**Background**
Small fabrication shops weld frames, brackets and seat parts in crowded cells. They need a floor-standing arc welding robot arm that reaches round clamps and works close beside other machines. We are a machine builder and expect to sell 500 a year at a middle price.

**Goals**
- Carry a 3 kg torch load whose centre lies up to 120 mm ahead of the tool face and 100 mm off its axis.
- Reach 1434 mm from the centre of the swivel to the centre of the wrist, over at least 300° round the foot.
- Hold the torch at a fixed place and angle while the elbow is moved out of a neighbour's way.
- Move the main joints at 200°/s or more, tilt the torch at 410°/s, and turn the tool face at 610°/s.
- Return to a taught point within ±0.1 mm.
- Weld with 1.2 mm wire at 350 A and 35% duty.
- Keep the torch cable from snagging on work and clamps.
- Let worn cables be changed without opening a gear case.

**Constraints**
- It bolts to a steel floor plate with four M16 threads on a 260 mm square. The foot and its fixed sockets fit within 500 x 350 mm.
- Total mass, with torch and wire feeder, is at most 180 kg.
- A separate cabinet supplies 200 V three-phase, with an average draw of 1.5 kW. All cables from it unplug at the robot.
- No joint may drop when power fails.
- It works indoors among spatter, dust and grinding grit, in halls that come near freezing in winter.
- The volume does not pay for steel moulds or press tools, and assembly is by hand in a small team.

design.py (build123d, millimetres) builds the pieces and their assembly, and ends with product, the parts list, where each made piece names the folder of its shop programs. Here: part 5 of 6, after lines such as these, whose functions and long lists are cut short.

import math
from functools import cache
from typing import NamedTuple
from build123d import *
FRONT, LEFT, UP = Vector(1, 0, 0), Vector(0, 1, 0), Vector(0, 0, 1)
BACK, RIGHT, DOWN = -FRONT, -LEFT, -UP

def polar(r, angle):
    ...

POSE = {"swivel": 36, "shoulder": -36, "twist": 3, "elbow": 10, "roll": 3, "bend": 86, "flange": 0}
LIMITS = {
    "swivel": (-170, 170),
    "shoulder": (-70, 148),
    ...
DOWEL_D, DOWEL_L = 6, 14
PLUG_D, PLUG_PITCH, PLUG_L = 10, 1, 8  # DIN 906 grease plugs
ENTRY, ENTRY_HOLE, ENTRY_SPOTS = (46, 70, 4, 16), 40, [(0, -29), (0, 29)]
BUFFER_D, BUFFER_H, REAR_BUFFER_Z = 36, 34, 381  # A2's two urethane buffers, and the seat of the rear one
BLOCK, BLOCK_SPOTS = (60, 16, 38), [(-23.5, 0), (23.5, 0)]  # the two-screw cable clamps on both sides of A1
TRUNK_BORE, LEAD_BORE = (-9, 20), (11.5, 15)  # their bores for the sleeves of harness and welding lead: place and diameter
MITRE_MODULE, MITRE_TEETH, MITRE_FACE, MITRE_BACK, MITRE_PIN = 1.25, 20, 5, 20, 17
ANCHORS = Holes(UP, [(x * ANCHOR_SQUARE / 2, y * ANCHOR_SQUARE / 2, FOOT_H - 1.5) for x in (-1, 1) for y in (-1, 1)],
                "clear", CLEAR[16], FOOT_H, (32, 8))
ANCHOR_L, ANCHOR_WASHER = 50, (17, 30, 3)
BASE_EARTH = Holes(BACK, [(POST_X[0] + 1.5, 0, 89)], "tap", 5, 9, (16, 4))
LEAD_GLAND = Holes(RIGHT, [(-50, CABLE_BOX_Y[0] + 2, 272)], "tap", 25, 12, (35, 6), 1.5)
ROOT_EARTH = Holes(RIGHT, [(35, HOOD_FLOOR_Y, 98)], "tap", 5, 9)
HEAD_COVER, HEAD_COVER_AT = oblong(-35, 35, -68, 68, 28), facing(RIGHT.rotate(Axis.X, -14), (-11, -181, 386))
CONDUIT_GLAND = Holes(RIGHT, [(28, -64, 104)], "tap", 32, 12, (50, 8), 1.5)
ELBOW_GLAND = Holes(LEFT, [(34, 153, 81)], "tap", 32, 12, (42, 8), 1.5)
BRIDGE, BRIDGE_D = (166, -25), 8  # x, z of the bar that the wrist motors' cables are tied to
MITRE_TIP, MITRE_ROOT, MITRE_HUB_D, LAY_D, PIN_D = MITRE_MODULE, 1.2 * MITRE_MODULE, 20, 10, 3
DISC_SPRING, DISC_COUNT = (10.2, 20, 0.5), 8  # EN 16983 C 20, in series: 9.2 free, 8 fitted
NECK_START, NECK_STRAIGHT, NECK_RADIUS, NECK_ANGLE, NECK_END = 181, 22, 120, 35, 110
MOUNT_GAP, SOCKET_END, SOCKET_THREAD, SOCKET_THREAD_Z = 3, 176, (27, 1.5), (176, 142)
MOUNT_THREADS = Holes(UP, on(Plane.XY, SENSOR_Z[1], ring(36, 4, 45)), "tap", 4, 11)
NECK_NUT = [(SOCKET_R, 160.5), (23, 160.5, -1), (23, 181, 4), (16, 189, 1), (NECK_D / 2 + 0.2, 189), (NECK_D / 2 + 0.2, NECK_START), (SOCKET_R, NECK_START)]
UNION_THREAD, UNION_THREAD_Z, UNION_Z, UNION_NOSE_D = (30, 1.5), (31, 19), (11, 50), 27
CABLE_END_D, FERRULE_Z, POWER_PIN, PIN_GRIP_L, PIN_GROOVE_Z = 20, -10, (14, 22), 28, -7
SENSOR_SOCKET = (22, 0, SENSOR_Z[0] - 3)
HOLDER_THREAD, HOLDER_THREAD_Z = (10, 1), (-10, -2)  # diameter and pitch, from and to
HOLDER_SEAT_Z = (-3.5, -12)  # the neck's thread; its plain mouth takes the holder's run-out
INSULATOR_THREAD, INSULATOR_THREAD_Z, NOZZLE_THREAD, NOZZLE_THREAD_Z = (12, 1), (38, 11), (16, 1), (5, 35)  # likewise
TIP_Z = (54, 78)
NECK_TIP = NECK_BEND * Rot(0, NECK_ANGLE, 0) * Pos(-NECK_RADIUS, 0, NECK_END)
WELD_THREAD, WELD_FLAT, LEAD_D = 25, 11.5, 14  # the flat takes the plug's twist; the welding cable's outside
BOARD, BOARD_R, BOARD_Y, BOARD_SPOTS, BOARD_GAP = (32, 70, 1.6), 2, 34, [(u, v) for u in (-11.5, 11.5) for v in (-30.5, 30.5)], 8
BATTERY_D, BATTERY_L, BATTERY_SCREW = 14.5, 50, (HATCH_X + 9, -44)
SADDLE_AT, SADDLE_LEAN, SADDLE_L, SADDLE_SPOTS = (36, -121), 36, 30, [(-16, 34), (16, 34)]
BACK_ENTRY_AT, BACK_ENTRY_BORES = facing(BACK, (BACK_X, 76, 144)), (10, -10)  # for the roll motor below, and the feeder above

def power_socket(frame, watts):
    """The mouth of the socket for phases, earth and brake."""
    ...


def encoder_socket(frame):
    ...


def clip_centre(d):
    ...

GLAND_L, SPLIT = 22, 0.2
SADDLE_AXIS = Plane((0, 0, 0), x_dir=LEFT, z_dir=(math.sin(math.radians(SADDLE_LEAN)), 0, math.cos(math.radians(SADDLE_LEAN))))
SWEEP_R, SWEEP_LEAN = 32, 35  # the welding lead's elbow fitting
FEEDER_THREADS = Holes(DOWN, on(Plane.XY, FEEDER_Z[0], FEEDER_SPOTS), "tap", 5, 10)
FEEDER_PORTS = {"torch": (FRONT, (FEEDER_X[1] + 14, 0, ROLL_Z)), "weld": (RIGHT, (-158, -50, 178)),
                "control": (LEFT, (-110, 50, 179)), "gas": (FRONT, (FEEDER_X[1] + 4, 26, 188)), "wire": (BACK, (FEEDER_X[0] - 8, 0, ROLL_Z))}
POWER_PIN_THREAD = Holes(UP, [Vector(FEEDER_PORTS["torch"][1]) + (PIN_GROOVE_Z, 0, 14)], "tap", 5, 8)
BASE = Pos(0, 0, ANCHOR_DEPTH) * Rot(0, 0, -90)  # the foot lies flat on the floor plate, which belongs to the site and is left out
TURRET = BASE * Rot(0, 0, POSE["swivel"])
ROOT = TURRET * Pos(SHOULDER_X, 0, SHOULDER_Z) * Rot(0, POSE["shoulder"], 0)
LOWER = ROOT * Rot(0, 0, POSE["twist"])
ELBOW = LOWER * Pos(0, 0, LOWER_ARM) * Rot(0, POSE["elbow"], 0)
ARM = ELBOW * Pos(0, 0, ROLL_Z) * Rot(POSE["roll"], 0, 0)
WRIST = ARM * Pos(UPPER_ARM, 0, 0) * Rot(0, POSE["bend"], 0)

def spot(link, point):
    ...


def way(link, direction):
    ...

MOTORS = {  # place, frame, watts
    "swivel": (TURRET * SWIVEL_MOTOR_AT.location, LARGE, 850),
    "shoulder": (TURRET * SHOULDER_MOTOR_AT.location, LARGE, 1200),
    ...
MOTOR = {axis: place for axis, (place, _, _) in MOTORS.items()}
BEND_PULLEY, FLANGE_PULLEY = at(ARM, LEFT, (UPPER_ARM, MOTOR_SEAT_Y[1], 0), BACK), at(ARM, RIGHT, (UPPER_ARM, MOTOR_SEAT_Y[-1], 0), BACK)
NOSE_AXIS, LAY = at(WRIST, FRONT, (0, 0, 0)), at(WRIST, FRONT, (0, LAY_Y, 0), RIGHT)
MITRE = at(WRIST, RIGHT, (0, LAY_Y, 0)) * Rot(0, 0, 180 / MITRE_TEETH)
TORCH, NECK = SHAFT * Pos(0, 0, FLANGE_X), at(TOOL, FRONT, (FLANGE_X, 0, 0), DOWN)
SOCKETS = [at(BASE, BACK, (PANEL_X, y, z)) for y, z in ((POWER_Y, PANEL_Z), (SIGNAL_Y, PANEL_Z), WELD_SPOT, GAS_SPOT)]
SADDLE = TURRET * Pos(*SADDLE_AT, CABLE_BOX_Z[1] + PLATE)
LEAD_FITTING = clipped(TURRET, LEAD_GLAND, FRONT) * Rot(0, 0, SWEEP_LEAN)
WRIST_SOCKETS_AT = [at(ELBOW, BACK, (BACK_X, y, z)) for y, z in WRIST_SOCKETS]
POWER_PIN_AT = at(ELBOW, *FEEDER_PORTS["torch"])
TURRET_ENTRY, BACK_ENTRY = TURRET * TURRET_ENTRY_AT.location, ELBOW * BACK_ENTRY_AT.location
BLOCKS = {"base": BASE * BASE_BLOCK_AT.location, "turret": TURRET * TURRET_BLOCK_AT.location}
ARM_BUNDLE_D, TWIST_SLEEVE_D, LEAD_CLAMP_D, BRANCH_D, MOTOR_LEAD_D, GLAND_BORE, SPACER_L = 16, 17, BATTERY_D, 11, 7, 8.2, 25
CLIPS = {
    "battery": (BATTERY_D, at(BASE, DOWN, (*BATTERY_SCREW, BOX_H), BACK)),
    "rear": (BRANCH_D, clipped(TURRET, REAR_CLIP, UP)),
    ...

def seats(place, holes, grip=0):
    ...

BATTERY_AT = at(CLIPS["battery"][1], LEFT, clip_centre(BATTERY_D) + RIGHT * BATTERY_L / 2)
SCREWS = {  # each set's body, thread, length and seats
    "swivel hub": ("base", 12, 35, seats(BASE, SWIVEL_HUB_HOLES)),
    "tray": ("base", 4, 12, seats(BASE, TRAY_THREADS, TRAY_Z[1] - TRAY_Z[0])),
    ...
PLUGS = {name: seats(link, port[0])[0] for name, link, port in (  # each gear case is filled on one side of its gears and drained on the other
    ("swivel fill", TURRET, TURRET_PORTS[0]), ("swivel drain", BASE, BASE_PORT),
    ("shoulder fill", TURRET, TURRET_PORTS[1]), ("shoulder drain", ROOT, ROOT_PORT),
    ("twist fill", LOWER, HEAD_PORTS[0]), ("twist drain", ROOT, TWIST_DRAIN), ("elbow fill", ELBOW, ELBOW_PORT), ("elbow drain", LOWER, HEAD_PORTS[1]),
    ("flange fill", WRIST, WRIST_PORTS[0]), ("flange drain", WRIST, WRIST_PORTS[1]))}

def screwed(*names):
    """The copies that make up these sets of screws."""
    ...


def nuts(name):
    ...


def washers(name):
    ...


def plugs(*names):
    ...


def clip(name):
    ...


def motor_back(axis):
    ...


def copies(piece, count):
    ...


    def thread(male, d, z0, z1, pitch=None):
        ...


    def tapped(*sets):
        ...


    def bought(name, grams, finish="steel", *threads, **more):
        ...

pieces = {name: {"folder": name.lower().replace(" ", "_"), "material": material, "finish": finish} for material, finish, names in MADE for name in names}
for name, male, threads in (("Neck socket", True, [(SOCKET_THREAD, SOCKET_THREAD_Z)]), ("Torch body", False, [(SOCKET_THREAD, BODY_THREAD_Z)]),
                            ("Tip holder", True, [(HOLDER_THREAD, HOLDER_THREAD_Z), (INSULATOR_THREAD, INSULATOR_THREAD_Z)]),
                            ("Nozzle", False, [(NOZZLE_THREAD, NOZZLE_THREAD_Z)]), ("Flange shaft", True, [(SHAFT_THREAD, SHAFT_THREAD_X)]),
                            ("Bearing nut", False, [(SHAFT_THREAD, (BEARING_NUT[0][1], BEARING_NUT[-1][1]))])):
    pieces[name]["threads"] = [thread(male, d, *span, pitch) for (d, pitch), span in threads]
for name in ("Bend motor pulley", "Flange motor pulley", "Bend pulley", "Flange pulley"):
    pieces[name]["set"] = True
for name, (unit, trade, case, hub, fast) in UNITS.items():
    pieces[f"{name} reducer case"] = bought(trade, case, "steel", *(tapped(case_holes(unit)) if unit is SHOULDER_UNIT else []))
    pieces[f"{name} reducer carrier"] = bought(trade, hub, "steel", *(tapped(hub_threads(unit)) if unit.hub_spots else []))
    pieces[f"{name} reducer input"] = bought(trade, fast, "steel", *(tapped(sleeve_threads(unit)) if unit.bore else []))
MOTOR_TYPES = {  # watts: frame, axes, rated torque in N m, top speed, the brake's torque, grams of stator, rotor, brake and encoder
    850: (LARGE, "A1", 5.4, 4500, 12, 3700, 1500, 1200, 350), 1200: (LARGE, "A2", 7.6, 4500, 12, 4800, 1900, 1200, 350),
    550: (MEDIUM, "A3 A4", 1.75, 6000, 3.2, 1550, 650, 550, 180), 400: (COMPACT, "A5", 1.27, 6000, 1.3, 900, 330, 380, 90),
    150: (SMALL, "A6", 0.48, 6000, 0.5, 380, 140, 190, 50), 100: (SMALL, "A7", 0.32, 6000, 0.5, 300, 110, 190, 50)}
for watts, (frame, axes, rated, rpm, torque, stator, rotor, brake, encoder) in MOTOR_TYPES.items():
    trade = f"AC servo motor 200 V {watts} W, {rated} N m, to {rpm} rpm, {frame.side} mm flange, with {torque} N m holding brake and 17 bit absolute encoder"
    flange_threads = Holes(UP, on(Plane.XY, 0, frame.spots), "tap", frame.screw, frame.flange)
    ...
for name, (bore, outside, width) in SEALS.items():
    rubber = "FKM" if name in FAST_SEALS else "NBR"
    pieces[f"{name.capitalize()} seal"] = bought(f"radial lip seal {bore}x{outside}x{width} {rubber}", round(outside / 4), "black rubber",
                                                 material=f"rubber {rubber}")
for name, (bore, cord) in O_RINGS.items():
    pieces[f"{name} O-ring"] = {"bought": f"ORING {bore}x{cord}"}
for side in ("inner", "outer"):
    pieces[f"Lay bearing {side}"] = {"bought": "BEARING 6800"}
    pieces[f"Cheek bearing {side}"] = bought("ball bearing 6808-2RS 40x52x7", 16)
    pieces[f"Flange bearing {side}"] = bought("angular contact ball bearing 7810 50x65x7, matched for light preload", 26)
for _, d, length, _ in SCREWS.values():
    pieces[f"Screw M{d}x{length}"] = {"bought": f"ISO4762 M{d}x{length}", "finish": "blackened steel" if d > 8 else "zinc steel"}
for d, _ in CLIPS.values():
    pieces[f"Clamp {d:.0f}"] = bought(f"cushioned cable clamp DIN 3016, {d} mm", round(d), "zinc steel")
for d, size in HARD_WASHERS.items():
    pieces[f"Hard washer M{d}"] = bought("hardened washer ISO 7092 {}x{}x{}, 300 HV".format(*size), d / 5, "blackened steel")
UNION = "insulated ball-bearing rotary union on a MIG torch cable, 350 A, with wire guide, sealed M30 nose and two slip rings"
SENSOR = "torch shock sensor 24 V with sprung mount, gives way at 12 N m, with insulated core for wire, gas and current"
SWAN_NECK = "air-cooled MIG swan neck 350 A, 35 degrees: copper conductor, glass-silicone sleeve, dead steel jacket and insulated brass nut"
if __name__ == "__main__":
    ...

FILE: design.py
    holder_seat = {**thread(False, HOLDER_THREAD[0], 0, 0, HOLDER_THREAD[1]),
                   "from": spot(NECK_TIP, (0, 0, HOLDER_SEAT_Z[0])), "to": spot(NECK_TIP, (0, 0, HOLDER_SEAT_Z[1]))}
    pieces |= {
        "Roll belt": bought("toothed belt HTD 425-5M-9", 15, "black rubber", material="rubber CR"),
        "Bend belt": bought("toothed belt HTD 900-3M-6", 14, "black rubber", material="rubber CR"),
        "Flange belt": bought("toothed belt HTD 711-3M-6", 11, "black rubber", material="rubber CR"),
        "Set screw M3x5": {"bought": "ISO4026 M3x5"},
        "Set screw M5x8": {"bought": "ISO4026 M5x8"},
        "Nut M5": {"bought": "ISO7040 M5"},
        "Dowel": {"bought": f"ISO2338 {DOWEL_D}x{DOWEL_L}"},
        "Tool pin": {"bought": "ISO2338 4x10"},
        "Long scissor pin": bought(f"hardened dowel pin ISO 8734 {PIN_D}x12, m6", 0.7),
        "Short scissor pin": bought(f"spring pin ISO 8752 {PIN_D}x8", 0.3),
        "Circlip": bought("circlip DIN 471 32x1.5", 3.5, "blackened steel"),
        "Mitre gear": bought(f"mitre gear, module {MITRE_MODULE}, {MITRE_TEETH} teeth, {LAY_D} bore with pin hole, case-hardened and lapped in pairs", 22),
        "Disc springs": bought(f"stack of {DISC_COUNT} disc springs EN 16983 C 20, 20x10.2x0.5", 7, "blackened steel"),
        "Anchor bolt": {"bought": f"ISO4762 M16x{ANCHOR_L}", "finish": "blackened steel"},
        "Anchor washer": {"bought": "ISO7089 M16", "finish": "blackened steel"},
        "Earth washer": bought("serrated lock washer DIN 6798 A5.3", 0.3, "zinc steel"),
        "End washer 32": bought("hardened shaft end washer 6.4x32x3", 18),  # the pinions' are bedded in liquid gasket, and shut the keyway
        "End washer 21": bought("hardened shaft end washer 5.3x21x3", 8),
        "Insulating bush": bought("insulating collar bush for M5", 0.4, "black plastic", material="phenolic laminate"),
        "Blanking plug": bought("ribbed rubber plug for a 6.6 hole", 0.4, "black rubber", material="rubber NBR"),
        "Drain filter": bought("ribbed rubber plug with a porous filter core, for a 6.6 hole", 0.4, "black rubber", material="rubber NBR"),
        "Cap plug": bought("ribbed rubber plug for a 13 hole", 1.2, "black rubber", material="rubber NBR"),
        "Cable bush": bought("ribbed rubber cable bush 28x38, slip-coated", 7, "black rubber", material="rubber NBR"),
        "Spring pin": bought(f"spring pin ISO 8752 {PIN_D}x18", 0.6),
        "End cap": bought("rubber-covered end cap 37x5", 6, "black rubber", material="rubber NBR"),
        "Grease plug": bought("screw plug DIN 906 M10x1", 3, "zinc steel", thread(True, PLUG_D, 0, -PLUG_L, PLUG_PITCH)),
        "Stop sleeve": bought("urethane stop bush 12x28x24 on a 20 mm steel core", 46, "black plastic"),
        "Stop pin buffer": bought("urethane buffer sleeve 19.5x26x38", 10, "black plastic", material="TPU"),
        "Shoulder buffer": bought(f"urethane buffer {BUFFER_D}x{BUFFER_H}, 90 Shore A, with M8 stud", 54, "black plastic", thread(True, 8, 0, -12)),
        "Union body": bought(UNION, 110, "black plastic", thread(True, UNION_THREAD[0], *UNION_THREAD_Z, UNION_THREAD[1])),
        "Union spindle": bought(UNION, 120, "black plastic"),
        "Power pin": bought("power pin on a MIG torch cable, 350 A, with gas seals, two ring contacts and insulated grip", 70, "black plastic"),
        "Shock sensor": bought(SENSOR, 430, "black paint", thread(False, UNION_THREAD[0], UNION_THREAD_Z[1], UNION_THREAD_Z[0] + 3, UNION_THREAD[1])),
        "Sensor mount": bought(SENSOR, 190, "black plastic", *tapped(MOUNT_THREADS)),
        "Neck conductor": bought(SWAN_NECK, 225, "copper", holder_seat),
        "Neck insulation": bought(SWAN_NECK, 16, "black plastic"),
        "Neck jacket": bought(SWAN_NECK, 77, "#34356e paint"),
        "Neck nut": bought(SWAN_NECK, 85, "black plastic", thread(False, SOCKET_THREAD[0], NECK_NUT[0][1], NECK_START, SOCKET_THREAD[1])),
        "Nozzle insulator": bought("MIG nozzle insulator 350 A, glass-mica between threaded brass sleeves, for 450 C", 20, "#c9bd8f paint",
                                   thread(False, INSULATOR_THREAD[0], 26, INSULATOR_THREAD_Z[0], INSULATOR_THREAD[1]),
                                   thread(True, NOZZLE_THREAD[0], 25, NOZZLE_THREAD_Z[0], NOZZLE_THREAD[1])),
        "Neck liner": bought("spiral wire liner 1.5x4 with nipple", 24, flexible=True),
        "Contact tip": bought("MIG contact tip M6 for 1.2 wire", 11, "copper", thread(True, 6, TIP_Z[0], TIP_Z[0] - 7)),
        "Wire feeder": bought("four-roll wire feeder 24 V 60 W", 2400, "black paint", *tapped(FEEDER_THREADS, POWER_PIN_THREAD)),
        "Power socket": bought("heavy-duty bulkhead socket size 16 B, 500 V, clip-in crimp modules with 8 pins of 40 A and 20 of 16 A", 260, "grey paint"),
        "Signal socket": bought("heavy-duty bulkhead socket size 10 B, 160 V, clip-in crimp modules with 51 pins of 10 A", 190, "grey paint"),
        "Wrist power socket": bought("M17 flange socket, clip-in insert with 8 crimp pins, 630 V, IP67", 30, "nickel"),
        "Wrist signal socket": bought("M17 flange socket, clip-in insert with 17 crimp pins, 60 V, IP67", 30, "nickel"),
        "Welding socket": bought("insulated welding cable socket 50-70, 400 A", 130, "black plastic", thread(True, WELD_THREAD, 0, -14, 1.5)),
        "Lock nut M25": bought("lock nut M25x1.5", 11, "brass", thread(False, WELD_THREAD, 0, 5, 1.5)),
        "Gas coupling": bought("bulkhead push-in coupling for 6 mm hose", 40, "brass", thread(True, 16, 0, -18, 1.5)),
        "Lock nut M16": bought("lock nut M16x1.5", 6, "brass", thread(False, 16, 0, 5, 1.5)),
        "Battery": bought("lithium cell ER6 3.6 V 2.4 Ah with lead and plug", 20, "purple plastic"),
        "Board spacer": bought("hexagon spacer M3x8", 2, "brass", thread(True, 3, 0, -3), thread(False, 3, BOARD_GAP, BOARD_GAP - 6)),
        "Clamp spacer": bought("hexagon spacer M5x25", 11, "zinc steel", thread(True, 5, 0, -6), thread(False, 5, SPACER_L, SPACER_L - 10)),
        "Long spacer": bought("hexagon spacer M5x50", 22, "zinc steel", thread(True, 5, 0, -6), thread(False, 5, 2 * SPACER_L, 2 * SPACER_L - 10)),
        "Block clamp": bought(f"two-screw twin cable clamp with rubber inserts, {TRUNK_BORE[1]} and {LEAD_BORE[1]} mm", 30, "black plastic"),
        "Conduit saddle": bought("hinged split end fitting for a 40 mm sleeve, flanged and angled", 45, "black plastic"),
        "Elbow conduit fitting": bought("hinged split end fitting for a 40 mm sleeve, M32", 30, "black plastic", thread(True, 32, 0, -9, 1.5)),
        "Lead conduit fitting": bought("swivelling 90 degree end fitting for a 20 mm sleeve, M25", 24, "black plastic", thread(True, LEAD_GLAND.d, 0, -9, 1.5)),
        "Gland M32": bought("hinged split cable gland M32x1.5 for cables with plugs", 24, "black plastic", thread(True, ELBOW_GLAND.d, 0, -9, 1.5)),
        "Turret cable entry": bought("hinged split cable entry frame with gasket and one slit grommet", 36, "black plastic"),
        "Back cable entry": bought("hinged split cable entry frame with gasket and two slit grommets", 36, "black plastic"),
    }

    SERVO = {}  # stator, rotor, brake and encoder of each axis
    for axis, (_, _, watts) in MOTORS.items():
        axes, n = MOTOR_TYPES[watts][1], 1 + sum(MOTORS[other][2] == watts for other in SERVO)
        SERVO[axis] = [f"Stator {watts} W-{n}", f"Rotor {watts} W-{n}", f"Brake {axes}-{n}", f"Encoder {axes}-{n}"]

    def still(axis):
        return [SERVO[axis][0], *SERVO[axis][2:]]

    def reducer(name):
        return [f"{name} reducer {part}-1" for part in ("case", "carrier", "input")]

    NECK_PARTS = ["Neck conductor-1", "Neck insulation-1", "Neck jacket-1", "Neck nut-1"]
    bodies = {
        "base": ["Base-1", "Swivel reducer carrier-1", "Swivel guard tube-1", "Swivel tube O-ring-1", "Dowel-1", *copies("Drain filter", 4)],
        "turret": ["Turret-1", "Turret lid-1", "Swivel reducer case-1", "Swivel O-ring-1", "Swivel tube seal-1", "Swivel pinion seal-1", *still("swivel"),
                   "Shoulder reducer carrier-1", "Dowel-2", "Shoulder seal-1", *still("shoulder"), *plugs("swivel fill", "shoulder fill"),
                   *copies("Shoulder buffer", 2), "Block clamp-2", clip("rear"), "Conduit saddle-1", "Lead conduit fitting-1", "Turret cable entry-1"],
        "root": ["Lower arm root-1", "Hood cover-1", "Shoulder reducer case-1", "Shoulder O-ring-1", "Twist reducer carrier-1", "Twist guard tube-1",
                 *copies("Twist tube bush", 2), "Twist tube O-ring-1", "Dowel-3", *plugs("shoulder drain", "twist drain"), "Earth washer-2",
                 clip("hood"), clip("lead")],
        "head": ["Lower arm head-1", "Elbow cap-1", "Twist reducer case-1", "Twist O-ring-1", "Twist tube seal-1", "Twist pinion seal-1", *still("twist"),
                 "Elbow reducer carrier-1", "Dowel-4", *plugs("twist fill", "elbow drain"), "Cap plug-1", *copies("Stop sleeve", 2),
                 "Head cover-1", "Head bracket-1", clip("head"), clip("side"), "Clamp spacer-1", clip("lead end")],
        "elbow": ["Elbow housing-1", "Back cover-1", "Back gasket-1", "Elbow reducer case-1", "Elbow O-ring-1", "Elbow seal-1", *still("elbow"),
                  "Roll reducer carrier-1", "Dowel-5", *still("roll"), "Roll motor plate-1", "Roll belt-1", *plugs("elbow fill"), "Feeder bracket-1",
                  "Feeder insulator-1", "Wire feeder-1", *copies("Insulating bush", 4), clip("elbow"), clip("roll"), clip("roll motor"), clip("wing"),
                  "Elbow conduit fitting-1", "Gland M32-1", "Back cable entry-1", "Wrist power socket-1", "Wrist signal socket-1",
                  "Long spacer-1", clip("wrist"), "Power pin-1", "Set screw M5x8-2"],
        "arm": ["Upper arm-1", "Left cover-1", "Right cover-1", *copies("Cover gasket", 2), "Roll reducer case-1", "Roll guard tube-1", *still("bend"),
                *still("flange"), *copies("Wrist motor plate", 2), "Bend belt-1", "Flange belt-1", "Bend reducer case-1", "Flange reducer case-1",
                "Trunnion-1", "Trunnion O-ring-1", "Cheek bearing inner-1", "Roll tube O-ring-1", "Cable bush-1", "Tube bush-1", *copies("Blanking plug", 12)],
        "wrist": ["Wrist body-1", "Bend reducer carrier-1", "Cheek bearing outer-1", "End cap-1", "Lay sleeve-1", *copies("Lay bearing outer", 2),
                  "Set screw M5x8-1", "Wrist nose-1", "Nose O-ring-1", "Bearing retainer-1", *copies("Flange bearing outer", 2), "Flange seal-1",
                  "Wrist guard tube-1", "Wrist tube O-ring-1", "Wrist tube bush-1", *plugs("flange fill", "flange drain")],
        "tool": ["Flange shaft-1", "Scissor gear-1", "Scissor spring-1", "Long scissor pin-1", "Short scissor pin-1", "Circlip-1", "Wrist tube seal-1",
                 *copies("Flange bearing inner", 2), "Bearing nut-1", "Union body-1", "Tool pin-1", "Torch flange-1", "Shock sensor-1", "Sensor mount-1",
                 "Neck socket-1", "Socket O-ring-1", "Torch ring-1", "Torch body-1", *NECK_PARTS, "Neck O-ring-1", "Neck liner-1", "Tip holder-1",
                 "Contact tip-1", "Nozzle insulator-1", "Nozzle-1"],
        "union": ["Union spindle-1"],
        "swivel input": ["Swivel reducer input-1", "Swivel wheel-1"],
        "swivel rotor": ["Rotor 850 W-1", "Swivel pinion-1", "End washer 32-1"],
        "shoulder rotor": ["Rotor 1200 W-1", "Shoulder reducer input-1"],
        "twist input": ["Twist reducer input-1", "Twist wheel-1"],
        "twist rotor": ["Rotor 550 W-1", "Twist pinion-1", "End washer 21-1"],
        "elbow rotor": ["Rotor 550 W-2", "Elbow reducer input-1"],
        "roll input": ["Roll reducer input-1", "Roll pulley-1"],
        "roll rotor": ["Rotor 400 W-1", "Roll motor pulley-1", "End washer 21-2"],
        "bend input": ["Bend reducer input-1", "Bend pulley-1", "Bend pulley ring-1", "Set screw M3x5-3"],
        "bend rotor": ["Rotor 150 W-1", "Bend motor pulley-1", "Bend motor ring-1", "Set screw M3x5-1"],
        "lay shaft": ["Lay shaft-1", "Mitre gear-2", "Spring pin-2", "Disc springs-1", *copies("Lay bearing inner", 2)],
        "mitre": ["Flange reducer carrier-1", "Mitre gear-1", "Spring pin-1"],
        "flange input": ["Flange reducer input-1", "Flange pulley-1", "Flange pulley ring-1", "Set screw M3x5-4"],
        "flange rotor": ["Rotor 100 W-1", "Flange motor pulley-1", "Flange motor ring-1", "Set screw M3x5-2"],
    }
    for name, (body, *_) in SCREWS.items():
        bodies[body] += screwed(name) + nuts(name) + washers(name)

    def hinge(name, on_body, moves, place, direction=UP):
        limits = {"range": [end - POSE[name] for end in LIMITS[name]]} if name in LIMITS else {}
        return {"name": name, "type": "hinge", "on": on_body, "moves": moves, "at": place.position, "axis": way(place, direction), **limits}

    def geared(follows, drive, ratio, name, output):
        return {"follows": follows, "drive": drive, "ratio": ratio, "between": [f"{name} reducer input-1", f"{name} reducer {output}-1"], "unit": True}

    def put(what, link=None, direction=UP, travel=40):
        return {"put": [what] if isinstance(what, str) else what, **({"from": way(link, direction), "travel": travel} if link else {})}

    def drive_in(name, room=100):
        _, _, length, places = SCREWS[name]
        return put(screwed(name), places[0], UP, length + room)

    def bolt(name):
        return [drive_in(name, 20), put(nuts(name), SCREWS[name][3][0], DOWN, 20)]

    def on_washers(name):
        return [put(washers(name), SCREWS[name][3][0], UP, 100), drive_in(name)]

    def plug(name):
        return put(plugs(name), PLUGS[name])

    def fit(name, link, direction, travel, *steps):
        """Builds a group on the bench and puts it in."""
        return [{"group": name, "steps": list(steps)}, put("@" + name, link, direction, travel)]

    PULLEY_RINGS = {"Bend motor pulley-1": "Bend motor ring-1", "Flange motor pulley-1": "Flange motor ring-1",
                    "Bend pulley-1": "Bend pulley ring-1", "Flange pulley-1": "Flange pulley ring-1"}

    def flanged(name, pulley, place):
        return fit(f"{name} pulley", place, UP, 40, put(pulley), put(PULLEY_RINGS[pulley], place))

    def lined(name, link, travel):
        """A guard tube with a bush in each end."""
        below, above = copies(f"{name} tube bush", 2)
        return fit(f"{name.lower()} tube", link, UP, travel, put(f"{name} guard tube-1"), put(below, link, DOWN, 50), put(above, link, UP, 50))

    def belt_motor(axis, plate, pulley, set_screw):
        return [*fit(f"{axis} motor", MOTOR[axis], UP, 150, put(SERVO[axis]), put(plate, MOTOR[axis]), drive_in(f"{axis} motor"),
                     *flanged(f"{axis} motor", pulley, MOTOR[axis]), put(set_screw, MOTOR[axis], FRONT)), drive_in(f"{axis} plate")]

    def clamp(name, screw=None):
        return [put(clip(name), CLIPS[name][1], UP, 110), drive_in(screw or f"{name} clip")]

    turret_steps = [
        put("Turret-1"), put("Swivel tube seal-1", TURRET, DOWN, 100), put("Swivel pinion seal-1", TURRET), put("Shoulder seal-1", TURRET, LEFT, 80),
        *fit("swivel reducer", TURRET, DOWN, 100, put(reducer("Swivel")), put("Swivel O-ring-1", TURRET), put("Swivel wheel-1", TURRET),
             drive_in("swivel wheel")),
        drive_in("swivel case"), put("Dowel-2", TURRET, RIGHT), plug("swivel fill"), plug("shoulder fill"),
        put("Shoulder buffer-1", TURRET, FRONT), put("Shoulder buffer-2", TURRET),
    ]
    head_steps = [
        put("Lower arm head-1"), put("Twist tube seal-1", LOWER, DOWN, 100), put("Twist pinion seal-1", LOWER),
        *fit("twist reducer", LOWER, DOWN, 100, put(reducer("Twist")), put("Twist O-ring-1", LOWER), put("Twist wheel-1", LOWER), drive_in("twist wheel")),
        drive_in("twist case"), plug("twist fill"), put("Dowel-4", LOWER, LEFT, 60),
        put("Head bracket-1", LOWER, UP, 90), drive_in("head bracket"),
        *fit("twist motor", LOWER, UP, 70, put(SERVO["twist"]), put("Twist pinion-1", LOWER, DOWN), put("End washer 21-1", LOWER, DOWN),
             drive_in("twist pinion")),
        drive_in("twist motor"), put("Stop sleeve-1", LOWER, DOWN), drive_in("twist stop"),
        put("Stop sleeve-2", LOWER, LEFT), drive_in("elbow stop"),
    ]
    wrist_steps = [
        *fit("lay shaft", WRIST, FRONT, 150, put("Lay sleeve-1"), put(["Lay bearing inner-1", "Lay bearing outer-1"], WRIST, BACK),
             put(["Lay bearing inner-2", "Lay bearing outer-2"], WRIST, FRONT), put("Lay shaft-1", WRIST, FRONT, 110), put("Disc springs-1", WRIST, BACK),
             put("Mitre gear-2", WRIST, BACK), put("Spring pin-2", LAY, LEFT)),
        put("Set screw M5x8-1", WRIST, DOWN, 50),
        *fit("wrist tube", WRIST, FRONT, 80, put("Wrist guard tube-1"), put("Wrist tube O-ring-1", WRIST, BACK), put("Wrist tube bush-1", WRIST, BACK)),
        *fit("nose", WRIST, FRONT, 110, put("Wrist nose-1"), put(["Flange bearing inner-1", "Flange bearing outer-1"], WRIST, BACK),
             put(["Flange bearing inner-2", "Flange bearing outer-2"], WRIST, BACK), put("Bearing retainer-1", WRIST, BACK), drive_in("retainer"),
             put("Flange seal-1", WRIST, FRONT), put("Flange shaft-1", WRIST, FRONT, 70), put("Bearing nut-1", WRIST, BACK),
             put("Long scissor pin-1", WRIST, BACK), put("Scissor gear-1", WRIST, BACK), put("Short scissor pin-1", WRIST, BACK),
             put("Scissor spring-1", WRIST, BACK), put("Circlip-1", WRIST, BACK), put("Nose O-ring-1", WRIST, BACK, 50)),  # it goes in with the setting pin
        drive_in("nose"), put("Wrist tube seal-1", WRIST, FRONT), plug("flange fill"), plug("flange drain"),
    ]
    arm_steps = [
        put("Upper arm-1"), put("Cable bush-1", ARM, BACK, 100),
        put(copies("Blanking plug", 12)[:6], ARM, LEFT), put(copies("Blanking plug", 12)[6:], ARM, RIGHT),
        *fit("wrist", WRIST, FRONT, 130, put("Wrist body-1"), put(["Cheek bearing inner-1", "Cheek bearing outer-1"], WRIST, RIGHT)),
        put(reducer("Bend"), ARM, LEFT, 60), drive_in("bend case"), drive_in("bend hub"), put("End cap-1", ARM, RIGHT, 80),
        *wrist_steps, put("Trunnion-1", ARM, RIGHT), put("Trunnion O-ring-1", ARM, RIGHT),
        *fit("flange reducer", ARM, RIGHT, 50, put(reducer("Flange")), put("Mitre gear-1", ARM, LEFT), put("Spring pin-1", MITRE, LEFT)), drive_in("trunnion"),
        put("Roll guard tube-1", ARM, BACK), put("Roll tube O-ring-1", ARM, BACK, 160),
        *fit("roll reducer", ARM, BACK, 160, put(reducer("Roll")), put("Roll pulley-1", ARM, BACK), drive_in("roll pulley")), drive_in("roll case"),
        put("Tube bush-1", ARM, BACK),  # the finished wrist harness now goes in from behind, its small plugs first
        *belt_motor("bend", "Wrist motor plate-1", "Bend motor pulley-1", "Set screw M3x5-1"),
        *belt_motor("flange", "Wrist motor plate-2", "Flange motor pulley-1", "Set screw M3x5-2"),
        # Each belt is looped over both its pulleys as the driven one slides on, with the motor drawn forward in its slots
        *flanged("bend", "Bend pulley-1", BEND_PULLEY), {"put": ["Bend belt-1"], "in_place": "threaded"}, put("Set screw M3x5-3", ARM, BACK, 20),
        *flanged("flange", "Flange pulley-1", FLANGE_PULLEY), {"put": ["Flange belt-1"], "in_place": "threaded"}, put("Set screw M3x5-4", ARM, BACK, 20),
    ]
    elbow_steps = [
        put("Elbow housing-1"), put("Elbow seal-1", ELBOW, LEFT), plug("elbow fill"), put("Dowel-5", ELBOW, FRONT, 80),
        *fit("elbow reducer", ELBOW, RIGHT, 50, put(reducer("Elbow")[:2]), put("Elbow O-ring-1", ELBOW, LEFT)), drive_in("elbow case"),
        *fit("elbow motor", ELBOW, LEFT, 100, put(SERVO["elbow"]), put("Elbow reducer input-1", ELBOW, RIGHT), drive_in("elbow sun")), drive_in("elbow motor"),
        *fit("upper arm", ELBOW, FRONT, 160, *arm_steps), drive_in("roll hub"), {"put": ["Roll belt-1"], "in_place": "threaded"},
        *fit("roll motor", ELBOW, BACK, 60, put(SERVO["roll"]), put("Roll motor plate-1", ELBOW, FRONT), drive_in("roll motor"),
             put("Roll motor pulley-1", ELBOW, FRONT), put("End washer 21-2", ELBOW, FRONT), drive_in("roll motor pulley"), *clamp("roll motor")),
        drive_in("roll plate"), put("Back gasket-1", ELBOW, BACK),
    ]
    order = [
        put("Base-1"), put(copies("Drain filter", 4), BASE, UP, 60), put("Dowel-1", BASE, UP, 60), *lined("Swivel", BASE, 60), put("Swivel tube O-ring-1", BASE, UP, 120),
        *fit("turret", BASE, UP, 130, *turret_steps), drive_in("swivel hub"), plug("swivel drain"),
        put("Stop pin-1", BASE, UP, 80), put("Stop pin buffer-1", BASE, UP, 80),
        *fit("swivel motor", TURRET, UP, 70, put(SERVO["swivel"]), put("Swivel pinion-1", TURRET, DOWN, 50),
             put("End washer 32-1", TURRET, DOWN), drive_in("swivel pinion")),
        drive_in("swivel motor"), put(reducer("Shoulder")[:2], TURRET, RIGHT), *on_washers("shoulder hub"), put("Shoulder O-ring-1", TURRET, RIGHT),
        *fit("shoulder motor", TURRET, LEFT, 150, put(SERVO["shoulder"]), put("Shoulder reducer input-1", TURRET, RIGHT, 50), drive_in("shoulder sun")),
        drive_in("shoulder motor"), put("Lead conduit fitting-1", TURRET, RIGHT),
        *fit("lower arm", ROOT, RIGHT, 70, put("Lower arm root-1"), put("Dowel-3", ROOT), *lined("Twist", ROOT, 40), plug("shoulder drain"),
             plug("twist drain"), put("Twist tube O-ring-1", ROOT, UP, 100), *fit("head", ROOT, UP, 110, *head_steps), *on_washers("twist hub")),
        *on_washers("shoulder case"), put("Earth washer-2", ROOT, RIGHT, 80), drive_in("root earth"),
        *fit("elbow", LOWER, LEFT, 60, *elbow_steps), *on_washers("elbow hub"), plug("elbow drain"),
        put("Elbow cap-1", LOWER, RIGHT), drive_in("cap"), put("Cap plug-1", LOWER, RIGHT),
        put("Earth washer-1", BASE, BACK, 170), drive_in("earth", 160),
        # The harnesses go in now, finished and tested. The robot is on an open stand, and A1's loop is laid from below before the tray shuts it in.
        # The arm's harness is fed both ways from the head's side window. Clamps and split fittings close round the cables once the plugs are through.
        put("Block clamp-1", BASE, BACK, 170), drive_in("base block"), put("Block clamp-2", TURRET, UP, 90), drive_in("turret block"),
        *clamp("rear"), *clamp("hood"), *clamp("head"), *clamp("side"), *clamp("elbow"),
        put("Loop tray-1", BASE, DOWN), drive_in("tray"), put("Turret cable entry-1", TURRET, BACK), drive_in("turret entry"),
        put("Elbow conduit fitting-1", ELBOW, RIGHT), put("Gland M32-1", ELBOW, LEFT),
        put("Head cover-1", LOWER, HEAD_COVER_AT.z_dir), drive_in("head cover"), put("Connector gasket-1", BASE, BACK),
        *fit("panel", BASE, BACK, 60, put("Connector plate-1"), put(["Power socket-1", "Signal socket-1", "Welding socket-1", "Gas coupling-1"], BASE, BACK),
             drive_in("sockets"), put(["Lock nut M25-1", "Lock nut M16-1"], BASE, FRONT)), drive_in("panel"),
        *fit("battery lid", BASE, UP, 40, put("Battery lid-1"), put(copies("Board spacer", 4), BASE, DOWN), put("Battery board-1", BASE, DOWN),
             drive_in("board"), put(clip("battery"), BASE, DOWN), put("Battery-1", BASE, RIGHT, 60), *bolt("battery clip")), drive_in("hatch"),
        put("Turret lid-1", TURRET, BACK, 200), drive_in("turret lid", 70), put("Conduit saddle-1", TURRET, UP, 15), drive_in("saddle", 70),
        *fit("hood cover", ROOT, RIGHT, 40, put("Hood cover-1"), put(clip("lead"), ROOT, RIGHT), *bolt("lead clip")), drive_in("hood"),
        *fit("back cover", ELBOW, BACK, 40, put("Back cover-1"), put(["Wrist power socket-1", "Wrist signal socket-1"], ELBOW, BACK), drive_in("wrist sockets"),
             *fit("feeder", ELBOW, BACK, 40, put("Feeder bracket-1"), put("Feeder insulator-1", ELBOW), put("Wire feeder-1", ELBOW),
                  put(copies("Insulating bush", 4), ELBOW, DOWN), drive_in("feeder"), put(clip("roll"), ELBOW, DOWN), *bolt("roll clip"),
                  put(clip("wing"), ELBOW), *bolt("wing clip")),
             *bolt("bracket")),
        drive_in("back cover"), put("Back cable entry-1", ELBOW, BACK), drive_in("back entry", 70), put("Long spacer-1", ELBOW, BACK),
        *[{"put": [copy], "path": [way(ELBOW, BACK) * 35, way(ELBOW, UP) * 100]} for copy in (clip("wrist"), *screwed("wrist clip"))],
        put("Clamp spacer-1", LOWER, RIGHT), *clamp("lead end"),
        put("Cover gasket-1", ARM, LEFT), put("Left cover-1", ARM, LEFT), drive_in("left cover"),
        put("Cover gasket-2", ARM, RIGHT), put("Right cover-1", ARM, RIGHT), drive_in("right cover"),
        put("Tool pin-1", TORCH), put("Torch flange-1", TORCH, UP, 60), drive_in("torch flange"),
        # The torch cable is screwed into the sensor on the bench, and fed in through the tool face with its power pin first; it is changed the same way
        *fit("sensor", TORCH, UP, 60, put(["Shock sensor-1", "Sensor mount-1"]), put(["Union body-1", "Union spindle-1"], TORCH, DOWN)), drive_in("sensor"),
        put("Power pin-1", POWER_PIN_AT, UP, 30), put("Set screw M5x8-2", ELBOW),
        *fit("neck socket", TORCH, UP, 40, put("Neck socket-1"), put("Socket O-ring-1", TORCH, DOWN), {"put": ["Neck liner-1"], "in_place": "threaded"}),
        drive_in("neck socket"), put("Torch ring-1", TORCH, UP, 100), put("Torch body-1", TORCH, UP, 100),
        *fit("swan neck", TORCH, UP, 30, put(NECK_PARTS), put("Neck O-ring-1", TORCH, DOWN)),
        *[put(copy, NECK * NECK_TIP, UP, 90) for copy in ("Tip holder-1", "Nozzle insulator-1", "Contact tip-1", "Nozzle-1")],
        *[{"put": [f"{piece}-{k + 1}"], "path": [UP * (ANCHOR_L + 5), way(BASE, point[:2]) * 80]}
          for piece in ("Anchor washer", "Anchor bolt") for k, point in enumerate(ANCHORS.points)],
    ]

    # The cabinet is left out; the harness ends at the base's sockets. What the cabinet gives them:
    #   200 V three-phase, 1.5 kVA: seven servo amplifiers, one a motor, on U, V, W and PE of the power socket, which carries nothing else;
    #     A1 and A2 (20 A at their peak) have its 40 A pins
    #   24 V, 2.2 A: a relay for each holding brake, on the signal socket; the brakes close when it drops
    #   5 V, 0.7 A and a screened data pair for each encoder, on the signal socket; 3.6 V from the battery board keeps the turn counts
    #   24 V, 2.5 A from the welder for the feed motor, and the shock sensor's break contact, on the signal socket
    #   welding current, 350 A at 35% duty (207 A without end), and shielding gas, each on a socket of its own
    # Stop buttons, gate and shock sensor open the cabinet's two contactors, which cuts amplifiers, brakes and arc.
    def path(link, *points):
        return [spot(link, point) for point in points]

    def end(copy, by, place, point, out, **more):
        turned_too = {word: way(place, more.pop(word)) for word in ("row", "exit") if word in more}
        return {"on": copy, "by": by, "at": spot(place, point), "out": way(place, out), **turned_too, **more}

    def insert(copy, place, back, columns, rows, step, **earth):
        """The back of a socket, with its crimp contacts on a grid."""
        spots = {str(n + 1): (step[0] * (n % columns - (columns - 1) / 2), step[1] * (n // columns - (rows - 1) / 2)) for n in range(columns * rows)} | earth
        return end(copy, "ferrule", place, (0, 0, -back), DOWN, pins={pin: spot(place, (u, v, -back)) for pin, (u, v) in spots.items()})

    def covered(cover, *via):
        return {"via": list(via), "cover": cover}

    def held(its_runs, bore=TRUNK_BORE):
        """The holds that these runs pass, with their bore in the two blocks."""
        blocks = {name: {"by": f"Block clamp-{k + 1}", "at": spot(place, (bore[0], 0, BLOCK[2] / 2)), "along": way(place, LEFT)}
                  for k, (name, place) in enumerate(BLOCKS.items())}
        names = {stop for run in its_runs for stop in (run["via"] if isinstance(run, dict) else run) if isinstance(stop, str)}
        return {name: hold for name, hold in (holds | blocks).items() if name in names}

    def gland(copy, seat, v=0, length=GLAND_L):
        return {"by": copy, "at": spot(seat, (0, v, length / 2)), "along": way(seat, UP)}

    FEEDS = {  # phase wire, rated amps, brake amps, power plug, encoder plug, and the way their cables leave in the motor's frame
        "swivel": ("AWG16", 6.9, 0.42, "M23 6", "M12 6", LEFT), "shoulder": ("AWG14", 9.5, 0.42, "M23 6", "M12 6", LEFT),
        "twist": ("AWG18", 3.8, 0.3, "M17 6", "M12 6", UP), "elbow": ("AWG18", 3.8, 0.3, "M17 6", "M12 6", DOWN),
        "roll": ("AWG20", 2.8, 0.3, "M17 6", "M12 6", LEFT), "bend": ("AWG22", 1.6, 0.25, "Micro-Fit 2x3", "DF11 2x3", None),
        "flange": ("AWG24", 0.9, 0.25, "Micro-Fit 2x3", "DF11 2x3", None)}
    LAID, LAST_CLIP, WELD_AMPS = screwed("earth")[0], screwed("lead end clip")[0], 207
    # The base's and the arm's harness part under the turret's lid, at plugs that pass the tubes of A1 and A3.
    # Each pair's housing, y and z, and the lengths of its two tails.
    PAIRS = {"A3 A4 A5 motors": ("Micro-Fit 2x6", -146, 210, 170, 155), "gas": ("fitting", -126, 210, 160, 150),
             "A6 A7 motors": ("Micro-Fit 2x5", -150, 224, 165, 145), "A5 signals": ("Micro-Fit 2x7", -126, 224, 155, 135),
             "A3 A4 signals": ("Micro-Fit 2x9", -145, 238, 155, 130), "A6 A7 signals": ("Micro-Fit 2x9", -145, 252, 150, 120)}
    PAIRS_X = -20

    def pairs(out, other):
        return {name: {"by": by, "body": "turret", "at": spot(TURRET, (PAIRS_X, y, z)), "out": way(TURRET, out), "row": way(TURRET, LEFT),
                       "mates": f"{other}.{name}", "keyed": f"marked {name}"} for name, (by, y, z, *_) in PAIRS.items()}

    ends = {
        "Base": pairs(BACK, "Arm") | {
            "power": insert("Power socket-1", SOCKETS[0], 16, 4, 7, (7, 11), PE=(0, -40)),
            "signal": insert("Signal socket-1", SOCKETS[1], 16, 6, 8, (5, 7), PE=(0, -30)),
            "gas in": end("Gas coupling-1", "fitting", SOCKETS[3], (0, 0, -18), DOWN),
            "earth": end(screwed("earth")[0], "ring M5", BASE, BASE_EARTH.points[0], RIGHT, row=BACK),
            "board": {"board": "Battery board-1", "ref": "J3"}},
        "Arm": pairs(FRONT, "Base") | {
            "root earth": end(screwed("root earth")[0], "ring M5", ROOT, ROOT_EARTH.points[0], UP, row=RIGHT),  # this link has no motor to earth it
            "wrist power": insert("Wrist power socket-1", WRIST_SOCKETS_AT[0], 8, 3, 3, (4, 4)),
            "wrist signal": insert("Wrist signal socket-1", WRIST_SOCKETS_AT[1], 8, 4, 4, (3, 3)),
            "gas out": end("Wire feeder-1", "fitting", ELBOW, *FEEDER_PORTS["gas"][::-1], after=LAST_CLIP),
            "feeder": end("Wire feeder-1", "M12 4", ELBOW, *FEEDER_PORTS["control"][::-1], exit=FRONT, after=LAST_CLIP)},
        "Wrist": {
            "wrist power": end("Wrist power socket-1", "M17 8", WRIST_SOCKETS_AT[0], (0, 0, 20), UP, exit=Vector(-1, 0.3, 0)),
            "wrist signal": end("Wrist signal socket-1", "M17 17", WRIST_SOCKETS_AT[1], (0, 0, 20), UP, exit=Vector(-0.5, 1, 0))},
    }
    wires = {"Base": [["PE", "power.PE", "earth.1", "2.5 mm2 green-yellow flex"]], "Arm": [], "Wrist": []}
    for net, socket_pin, pair_pin, far_pin, *kind in (
            ("PE", "signal.PE", "A6 A7 motors.9", "root earth.1", "AWG18 PTFE flex green-yellow"),
            ("FEED+", "signal.43", "A5 signals.11", "feeder.1", "AWG22 PTFE flex red", 2.5),
            ("FEED-", "signal.44", "A5 signals.12", "feeder.3", "AWG22 PTFE flex blue", 2.5),
            ("SHOCK+", "signal.45", "A5 signals.13", "feeder.2", "AWG26 PTFE flex white", 0.02),
            ("SHOCK-", "signal.46", "A5 signals.14", "feeder.4", "AWG26 PTFE flex grey", 0.02)):
        wires["Base"].append([net, socket_pin, pair_pin, *kind])
        wires["Arm"].append([net, pair_pin, far_pin, *kind])
    HOSE = {"kind": "black PU hose 6x4", "d": 6}
    cables = {"Base": [HOSE | {"from": "gas in", "to": "gas"}], "Arm": [HOSE | {"from": "gas", "to": "gas out"}], "Wrist": []}

    def leg(a, gauge, amps, brake_amps, start, finish):
        """An axis's wires and its encoder cable from one place to the next; each gives (end, pins before) for motor, brake, battery and encoder."""
        phases = [(f"{a}U", gauge, "red", amps), (f"{a}V", gauge, "white", amps), (f"{a}W", gauge, "blue", amps), ("PE", gauge, "green-yellow", 0)]
        brake = [(f"{a}BRAKE+", "AWG26", "orange", brake_amps), (f"{a}BRAKE-", "AWG26", "black", brake_amps)]
        backup = [("BAT", "AWG28", "violet", 0.001), ("GND", "AWG28", "black", 0.001)]
        singles = [[net, f"{p}.{i + n}", f"{q}.{j + n}", f"{size} PTFE flex {colour}", load]
                   for group, (p, i), (q, j) in zip((phases, brake, backup), start, finish) for n, (net, size, colour, load) in enumerate(group, 1)]
        (p, i), (q, j), pairs = start[3], finish[3], [("+5V", "red", 0.1), ("0V", "black", 0.1), ("DATA+", "blue", 0.02), ("DATA-", "white", 0.02)]
        return singles, {"kind": "4x0.14 screened twisted-pair robot cable", "d": 3.8, "from": p, "to": q,  # its screen is on a shell or a ninth pin
                         "cores": [[a + net, str(i + n), str(j + n), colour, load] for n, (net, colour, load) in enumerate(pairs, 1)]}

    PAIR_PINS = {"twist": ("A3 A4 A5 motors", 0, "A3 A4 signals", 0), "elbow": ("A3 A4 A5 motors", 4, "A3 A4 signals", 9),
                 "roll": ("A3 A4 A5 motors", 8, "A5 signals", 0), "bend": ("A6 A7 motors", 0, "A6 A7 signals", 0),
                 "flange": ("A6 A7 motors", 4, "A6 A7 signals", 9)}
    WRIST_PINS = {"bend": ("wrist power", 0, "wrist signal", 0), "flange": ("wrist power", 4, "wrist signal", 8)}

    for k, (axis, (*feed, power_plug, encoder_plug, leaves)) in enumerate(FEEDS.items()):
        (place, frame, watts), a = MOTORS[axis], f"A{k + 1}"
        more = {"keyed": f"marked {a}", **({"exit": leaves} if leaves else {"row": LEFT})}
        if axis in WRIST_PINS:  # plugged before the motor goes into the arm
            more["after"] = SERVO[axis][0]
        if axis == "roll":  # its plugs come out through the back cover
            more["after"] = LAST_CLIP
        between = [[(power, p), *((signal, s + before) for before in (4, 6, 0))]
                   for power, p, signal, s in (pins[axis] for pins in (PAIR_PINS, WRIST_PINS) if axis in pins)]
        stations = [[("power", 4 * k), ("signal", 6 * k + 4), ("board", 2 * k), ("signal", 6 * k)], *between,
                    [(f"{a} power", 0), (f"{a} power", 4), (f"{a} encoder", 4), (f"{a} encoder", 0)]]
        for start, finish, harness in zip(stations, stations[1:], ends):
            singles, cable = leg(a, *feed, start, finish)
            wires[harness] += singles
            cables[harness].append(cable)
        ends[harness] |= {f"{a} power": end(SERVO[axis][0], power_plug, place, power_socket(frame, watts), FRONT, **more),
                          f"{a} encoder": end(SERVO[axis][3], encoder_plug, motor_back(axis), encoder_socket(frame), FRONT, **more)}
    holds = {name: {"by": clip(name), "at": spot(place, clip_centre(d)), "along": way(place, LEFT)} for name, (d, place) in CLIPS.items() if name != "battery"}
    holds |= {
        "saddle": {"by": "Conduit saddle-1", "at": spot(SADDLE, SADDLE_AXIS.z_dir * (SADDLE_L - 6)), "along": way(SADDLE, SADDLE_AXIS.z_dir)},
        "lead fitting": {"by": "Lead conduit fitting-1", "at": spot(LEAD_FITTING, (SWEEP_R + 9, 0, SWEEP_R)), "along": way(LEAD_FITTING, FRONT)},
        "elbow fitting": gland("Elbow conduit fitting-1", seats(ELBOW, CONDUIT_GLAND)[0]),
        "elbow gland": gland("Gland M32-1", seats(ELBOW, ELBOW_GLAND)[0]),
        "turret entry": gland("Turret cable entry-1", TURRET_ENTRY, 0, ENTRY[3]),
        "roll entry": gland("Back cable entry-1", BACK_ENTRY, BACK_ENTRY_BORES[0], ENTRY[3]),
        "feeder entry": gland("Back cable entry-1", BACK_ENTRY, BACK_ENTRY_BORES[1], ENTRY[3]),
        "bridge": {"tie": "Upper arm-1", "at": spot(ARM, (BRIDGE[0], 0, BRIDGE[1] + (BRIDGE_D + BRANCH_D) / 2)), "along": way(ARM, FRONT), "after": "Tube bush-1"},
    }
    holds["roll motor"]["after"] = LAST_CLIP
    base_runs = [
        covered("braid", "power", 235, *path(BASE, (-195, 30, 60), (-172, -26, 56), (-140, -54, 56)), "base"),
        covered("braid", "signal", 190, *path(BASE, (-190, -18, 66), (-145, -44, 66)), "base"),
        ["gas in", 195, *path(BASE, (-175, -76, 80), (-128, -62, 64)), "base"],
        covered("braid", "board", 235, *path(BASE, (-205, 50, 84), (-172, -12, 78), (-140, -36, 70)), "base"),
        ["base", 130, *path(BASE, (-98, -46, 64)), "earth"],
        # The trunk lies in a long loop on the tray, which winds and unwinds as A1 turns. Wherever they move, the wires lie loose in a slippery sleeve.
        covered("sleeve 19", "base", 665, *path(BASE, (-78, 52, 44), (-4, 72, 23), (60, 44, 21), (76, -8, 21), (54, -50, 27), (18, -42, 52), (5, -2, 94),
                                                (5, 6, 150), (6, 7, 230)), *path(TURRET, (-20, -18, 270)), "turret"),
        ["turret", 125, *path(TURRET, (-40, -104, 280), (-62, -116, 284), (-90, -118, 266)), "turret entry"],
        covered("braid", "turret entry", 140, *path(TURRET, (-152, -108, 264), (-148, -72, 267)), "rear"),
        covered("braid", "rear", 225, *path(TURRET, (-130, 40, 242), (-140, 90, 236)), "A1 power"),
        covered("braid", "rear", 240, *path(TURRET, (-125, 30, 285), (-165, 70, 320)), "A1 encoder"),
        covered("braid", "rear", 390, *path(TURRET, (-128, 16, 305), (-95, 28, 335), (-40, 30, 340), (20, 44, 340), (50, 90, 350)), "A2 power"),
        covered("braid", "rear", 450, *path(TURRET, (-128, 16, 305), (-95, 28, 335), (-40, 30, 340), (20, 44, 340), (60, 130, 350)), "A2 encoder"),
        *[["turret", tail, *path(TURRET, (-46, -104, 254), (-86, (y - 104) / 2, (z + 254) / 2), (-64, y, z)), name] for name, (_, y, z, tail, _) in PAIRS.items()],
    ]
    arm_runs = [
        *[[name, tail, *path(TURRET, (8, y, z), (22, -124, 280)), "saddle"] for name, (_, y, z, _, tail) in PAIRS.items()],
        covered("sleeve 40", "saddle", 312, *path(TURRET, (100, -124, 369), (143, -133, 431), (123, -143, 500)), "hood"),
        ["hood", 105, *path(ROOT, (10, -142, 166), (34, -134, 162), (39, -128, 135)), "root earth"],
        covered("sleeve 16", "hood", 480, *path(ROOT, (0, -128, 172), (0, -90, 178), (0, -34, 170), (0, 1, 204), (0, 0, 300)),
                *path(LOWER, (0, 2, 412), (3, -25, 448)), "head"),
        covered("braid", "head", 185, *path(LOWER, (4, -56, 350), (-10, -52, 318), (-28, -45, 322)), "A3 power"),
        covered("braid", "head", 180, *path(LOWER, (2, -54, 372), (-14, -50, 356), (-28, -44, 400)), "A3 encoder"),
        covered("braid", "head", 315, *path(LOWER, (4, -66, 350), (-8, -140, 338), (-11, -188, 348), (-11, -204, 380), (-11, -194, 430)), "side"),
        covered("sleeve 40", "side", 380, *path(LOWER, (-13, -212, 552), (-2, -236, 630), (30, -190, 700)), "elbow fitting"),
        ["elbow fitting", 110, "elbow"],
        ["elbow", 150, *path(ELBOW, (36, 85, 102)), "elbow gland"],
        ["elbow", 105, *path(ELBOW, (36, 64, 143)), "feeder entry"],
        ["elbow", 165, *path(ELBOW, (46, 90, 112), (48, 128, 128)), "wrist power"],
        ["elbow", 155, *path(ELBOW, (46, 86, 130), (48, 114, 158)), "wrist signal"],
        ["elbow", 95, *path(ELBOW, (32, 62, 128)), "roll entry"],
        covered("braid", "elbow gland", 275, *path(ELBOW, (22, 200, 45), (14, 185, -40), (16, 140, -84)), "A4 power"),
        covered("braid", "elbow gland", 200, *path(ELBOW, (22, 200, 45), (8, 195, -35)), "A4 encoder"),
        covered("braid", "roll entry", 120, *path(ELBOW, (-48, 55, 128)), "roll"),
        covered("braid", "roll", 140, *path(ELBOW, (-30, -90, 152)), "roll motor"),
        covered("braid", "roll motor", 190, *path(ELBOW, (-34, -148, 240), (-56, -150, 300)), "A5 power"),
        covered("braid", "roll motor", 205, *path(ELBOW, (-50, -144, 232), (-108, -150, 282)), "A5 encoder"),
        covered("braid", "feeder entry", 100, "feeder"),
        ["feeder entry", 105, "gas out"],
    ]
    lead_ends = {"weld in": end("Welding socket-1", "screw", SOCKETS[2], (0, 0, -14), DOWN),
                 "weld out": end("Wire feeder-1", "screw", ELBOW, Vector(FEEDER_PORTS["weld"][1]) + LEFT * 12, RIGHT, after=LAST_CLIP)}
    lead_runs = [
        ["weld in", 190, *path(BASE, (-190, -64, 42), (-135, -66, 38)), "base"],
        covered("sleeve 14", "base", 755, *path(BASE, (-86, 66, 24), (-4, 94, 19), (74, 58, 19), (96, -12, 19), (64, -70, 21), (10, -64, 44), (-8, -20, 92),
                                                (-4, -10, 150), (-7, -7, 230)), *path(TURRET, (-38, -18, 266)), "turret"),
        ["turret", 151, *path(TURRET, (-51, -160, 272), (-42, -191, 277)), "lead fitting"],
        covered("sleeve 20", "lead fitting", 382, *path(TURRET, (74, -203, 358), (118, -204, 430), (108, -200, 500)), "lead"),
        ["lead", 640, *path(ROOT, (-45, -198, 198)), *path(LOWER, (-120, -197, 240), (-182, -194, 345), (-196, -190, 480), (-150, -184, 562)), "lead end"],
        ["lead end", 440, *path(LOWER, (-72, -205, 690)), *path(ELBOW, (-125, -270, 105), (-155, -205, 158)), "wing"],
        ["wing", 62, "weld out"],
    ]
    wrist_runs = [
        covered("braid", "wrist power", 130, *path(ELBOW, (-64, 104, 160), (-62, 90, 205)), "wrist"),
        covered("braid", "wrist signal", 185, "wrist"),
        # In a spatter-proof sleeve, and in an open turn round the torch cable, so that A5's twist spreads over the whole length
        covered("sleeve 10", "wrist", 395, *path(ELBOW, (-64, 12, 250), (-64, -28, 226), (-54, -30, 192), (-32, -10, 184), (10, -1, 186), (120, 0, 186)), "bridge"),
        ["bridge", 105, *path(ARM, (190, 18, -28), (180, 14, -52)), "A6 power"],
        ["bridge", 122, *path(ARM, (192, -16, -30), (190, -38, -52)), "A6 encoder"],
        ["bridge", 170, *path(ARM, (198, -14, -28), (268, -42, -30), (283, -38, -50)), "A7 power"],
        ["bridge", 155, *path(ARM, (198, 14, -28), (263, 30, -30)), "A7 encoder"],
    ]
    harnesses = [
        # The wrist's harness unplugs behind the elbow, so that the roll belt can be changed
        *[{"name": name, "after": after, "ends": ends[name], "holds": held(runs), "runs": runs, "wires": wires[name], "cables": cables[name]}
          for name, after, runs in (("Base", LAID, base_runs), ("Arm", LAID, arm_runs), ("Wrist", LAST_CLIP, wrist_runs))],
        {"name": "Welding lead", "after": LAID,  # one cable; at A1 it lies on the tray outside the trunk, in a sleeve of its own
         "ends": lead_ends, "holds": held(lead_runs, LEAD_BORE), "runs": lead_runs,
         "wires": [["WELD", "weld in.1", "weld out.1", "70 mm2 silicone flex black", WELD_AMPS]]},
        {"name": "Sensor lead", "after": "Union body-1",  # from the union's slip rings
         "ends": {"rings": end("Union body-1", "lead", TORCH, (0, UNION_THREAD[0] / 2 + 2, 13.5), LEFT, row=UP, pitch=1),
                  "sensor": end("Shock sensor-1", "JST GH 2", TORCH, SENSOR_SOCKET, DOWN, row=FRONT)},
         "runs": [["rings", 100, *path(TORCH, *((*polar(19.5, a), 12.5) for a in (130, 180, 230, 280, 325))), "sensor"]],
         "wires": [["SHOCK+", "rings.1", "sensor.1", "AWG28 PTFE flex white", 0.02], ["SHOCK-", "rings.2", "sensor.2", "AWG28 PTFE flex grey", 0.02]]},
        {"name": "Torch cable", "after": "Power pin-1",  # coaxial: liner and gas inside, then the welding strands and the sensor's two cores
         "ends": {"feeder": end("Wire feeder-1", "mould", POWER_PIN_AT, (0, 0, PIN_GRIP_L), UP, drawn="Power pin-1"),
                  "union": end("Union spindle-1", "mould", TORCH, (0, 0, FERRULE_Z), DOWN, after="Union spindle-1")},
         "runs": [["feeder", 860, *path(ARM, (60, -3, 3), (210, 0, 3), (420, 3, 25), (590, 6, 25)), *path(WRIST, (20, 6, 0), (90, 0, 0)), "union"]],
         "cables": [{"kind": "black silicone MIG torch robot cable, 350 A", "d": 16, "from": "feeder", "to": "union",
                     "cores": [["WELD", "1", "1", "black 70 mm2 silicone", WELD_AMPS], ["SHOCK+", "2", "2", "white 0.5 mm2", 0.02],
                               ["SHOCK-", "3", "3", "grey 0.5 mm2", 0.02]]}]},
        {"name": "Battery lead", "after": "Battery-1",
         "ends": {"cell": end("Battery-1", "lead", BATTERY_AT, (0, 0, BATTERY_L), UP), "board": {"board": "Battery board-1", "ref": "J1"}},
         "runs": [["cell", 40, "board"]],
         "wires": [["CELL1", "cell.1", "board.1", "AWG26 red", 0.001], ["GND", "cell.2", "board.2", "AWG26 black", 0.001]]},
    ]

    # Rated and peak torque in N m, the least of what motor, belt and reducer give, and degrees a second. The controller limits acceleration to
    # the main bearings' running moments; the peaks, as in an emergency stop, stay under their momentary ones.
    # At A5's full speed its motor turns 3550 rpm and puts 1.86 N m on the reducer. Seals and grease take 0.9, and the rest gives 23 N m at 80%.
    RATINGS = {"swivel": (490, 1225, 220), "shoulder": (600, 1500, 200), "twist": (165, 490, 220), "elbow": (175, 520, 220),
               "roll": (22, 65, 410), "bend": (21, 40, 410), "flange": (4.4, 9, 610)}
    SEAM_POSES = [(17, 38, -49, 2.5, -2, -44.5, 0), (-9, 32, -26, 7, -4, -44.5, 0), (-36, 31, -3, 8.5, -3, -44.5, 0),
                  (-63, 32, 20, 7, -2, -44.5, 0), (-89, 38, 43, 2.5, -4, -44.5, 0)]

    product = {
        "name": "Seven-axis arc welding robot",
        "yearly": 500,
        "pieces": pieces,
        "bodies": bodies,
        "joins": [
            *[[f"Dowel-{k + 1}", link, "press"] for k, link in enumerate(("Base-1", "Turret-1", "Lower arm root-1", "Lower arm head-1", "Elbow housing-1"))],
            *[[f"{seal} seal-1", housing, "press"] for seal, housing in (
                ("Swivel tube", "Turret-1"), ("Swivel pinion", "Turret-1"), ("Shoulder", "Turret-1"), ("Twist tube", "Lower arm head-1"),
                ("Twist pinion", "Lower arm head-1"), ("Elbow", "Elbow housing-1"), ("Flange", "Wrist nose-1"), ("Wrist tube", "Flange shaft-1"))],
            ["Cheek bearing outer-1", "Wrist body-1", "press"], ["End cap-1", "Wrist body-1", "press"], ["Tool pin-1", "Flange shaft-1", "press"],
            *[[plug, "Upper arm-1", "press"] for plug in (*copies("Blanking plug", 12), "Cable bush-1")], ["Tube bush-1", "Roll guard tube-1", "snap"],
            *[[bush, f"{name} guard tube-1", "snap"] for name in ("Swivel", "Twist") for bush in copies(f"{name} tube bush", 2)],
            ["Wrist guard tube-1", "Wrist body-1", "press"], ["Wrist tube bush-1", "Wrist guard tube-1", "press"],
            ["Stop pin-1", "Base-1", "press"], ["Stop pin buffer-1", "Stop pin-1", "press"],
            *[[plug, "Base-1", "press"] for plug in copies("Drain filter", 4)],
            *[[pulley, flange, "stake"] for pulley, flange in PULLEY_RINGS.items()],
            *[[ring, "Lay sleeve-1", "press"] for ring in copies("Lay bearing outer", 2)],
            ["Long scissor pin-1", "Flange shaft-1", "press"], ["Short scissor pin-1", "Scissor gear-1", "press"], ["Cap plug-1", "Elbow cap-1", "press"],
            ["Battery-1", clip("battery"), "clamp"], ["Circlip-1", "Flange shaft-1", "snap"],
            ["Spring pin-1", "Mitre gear-1", "press"], ["Spring pin-2", "Mitre gear-2", "press"],
        ],
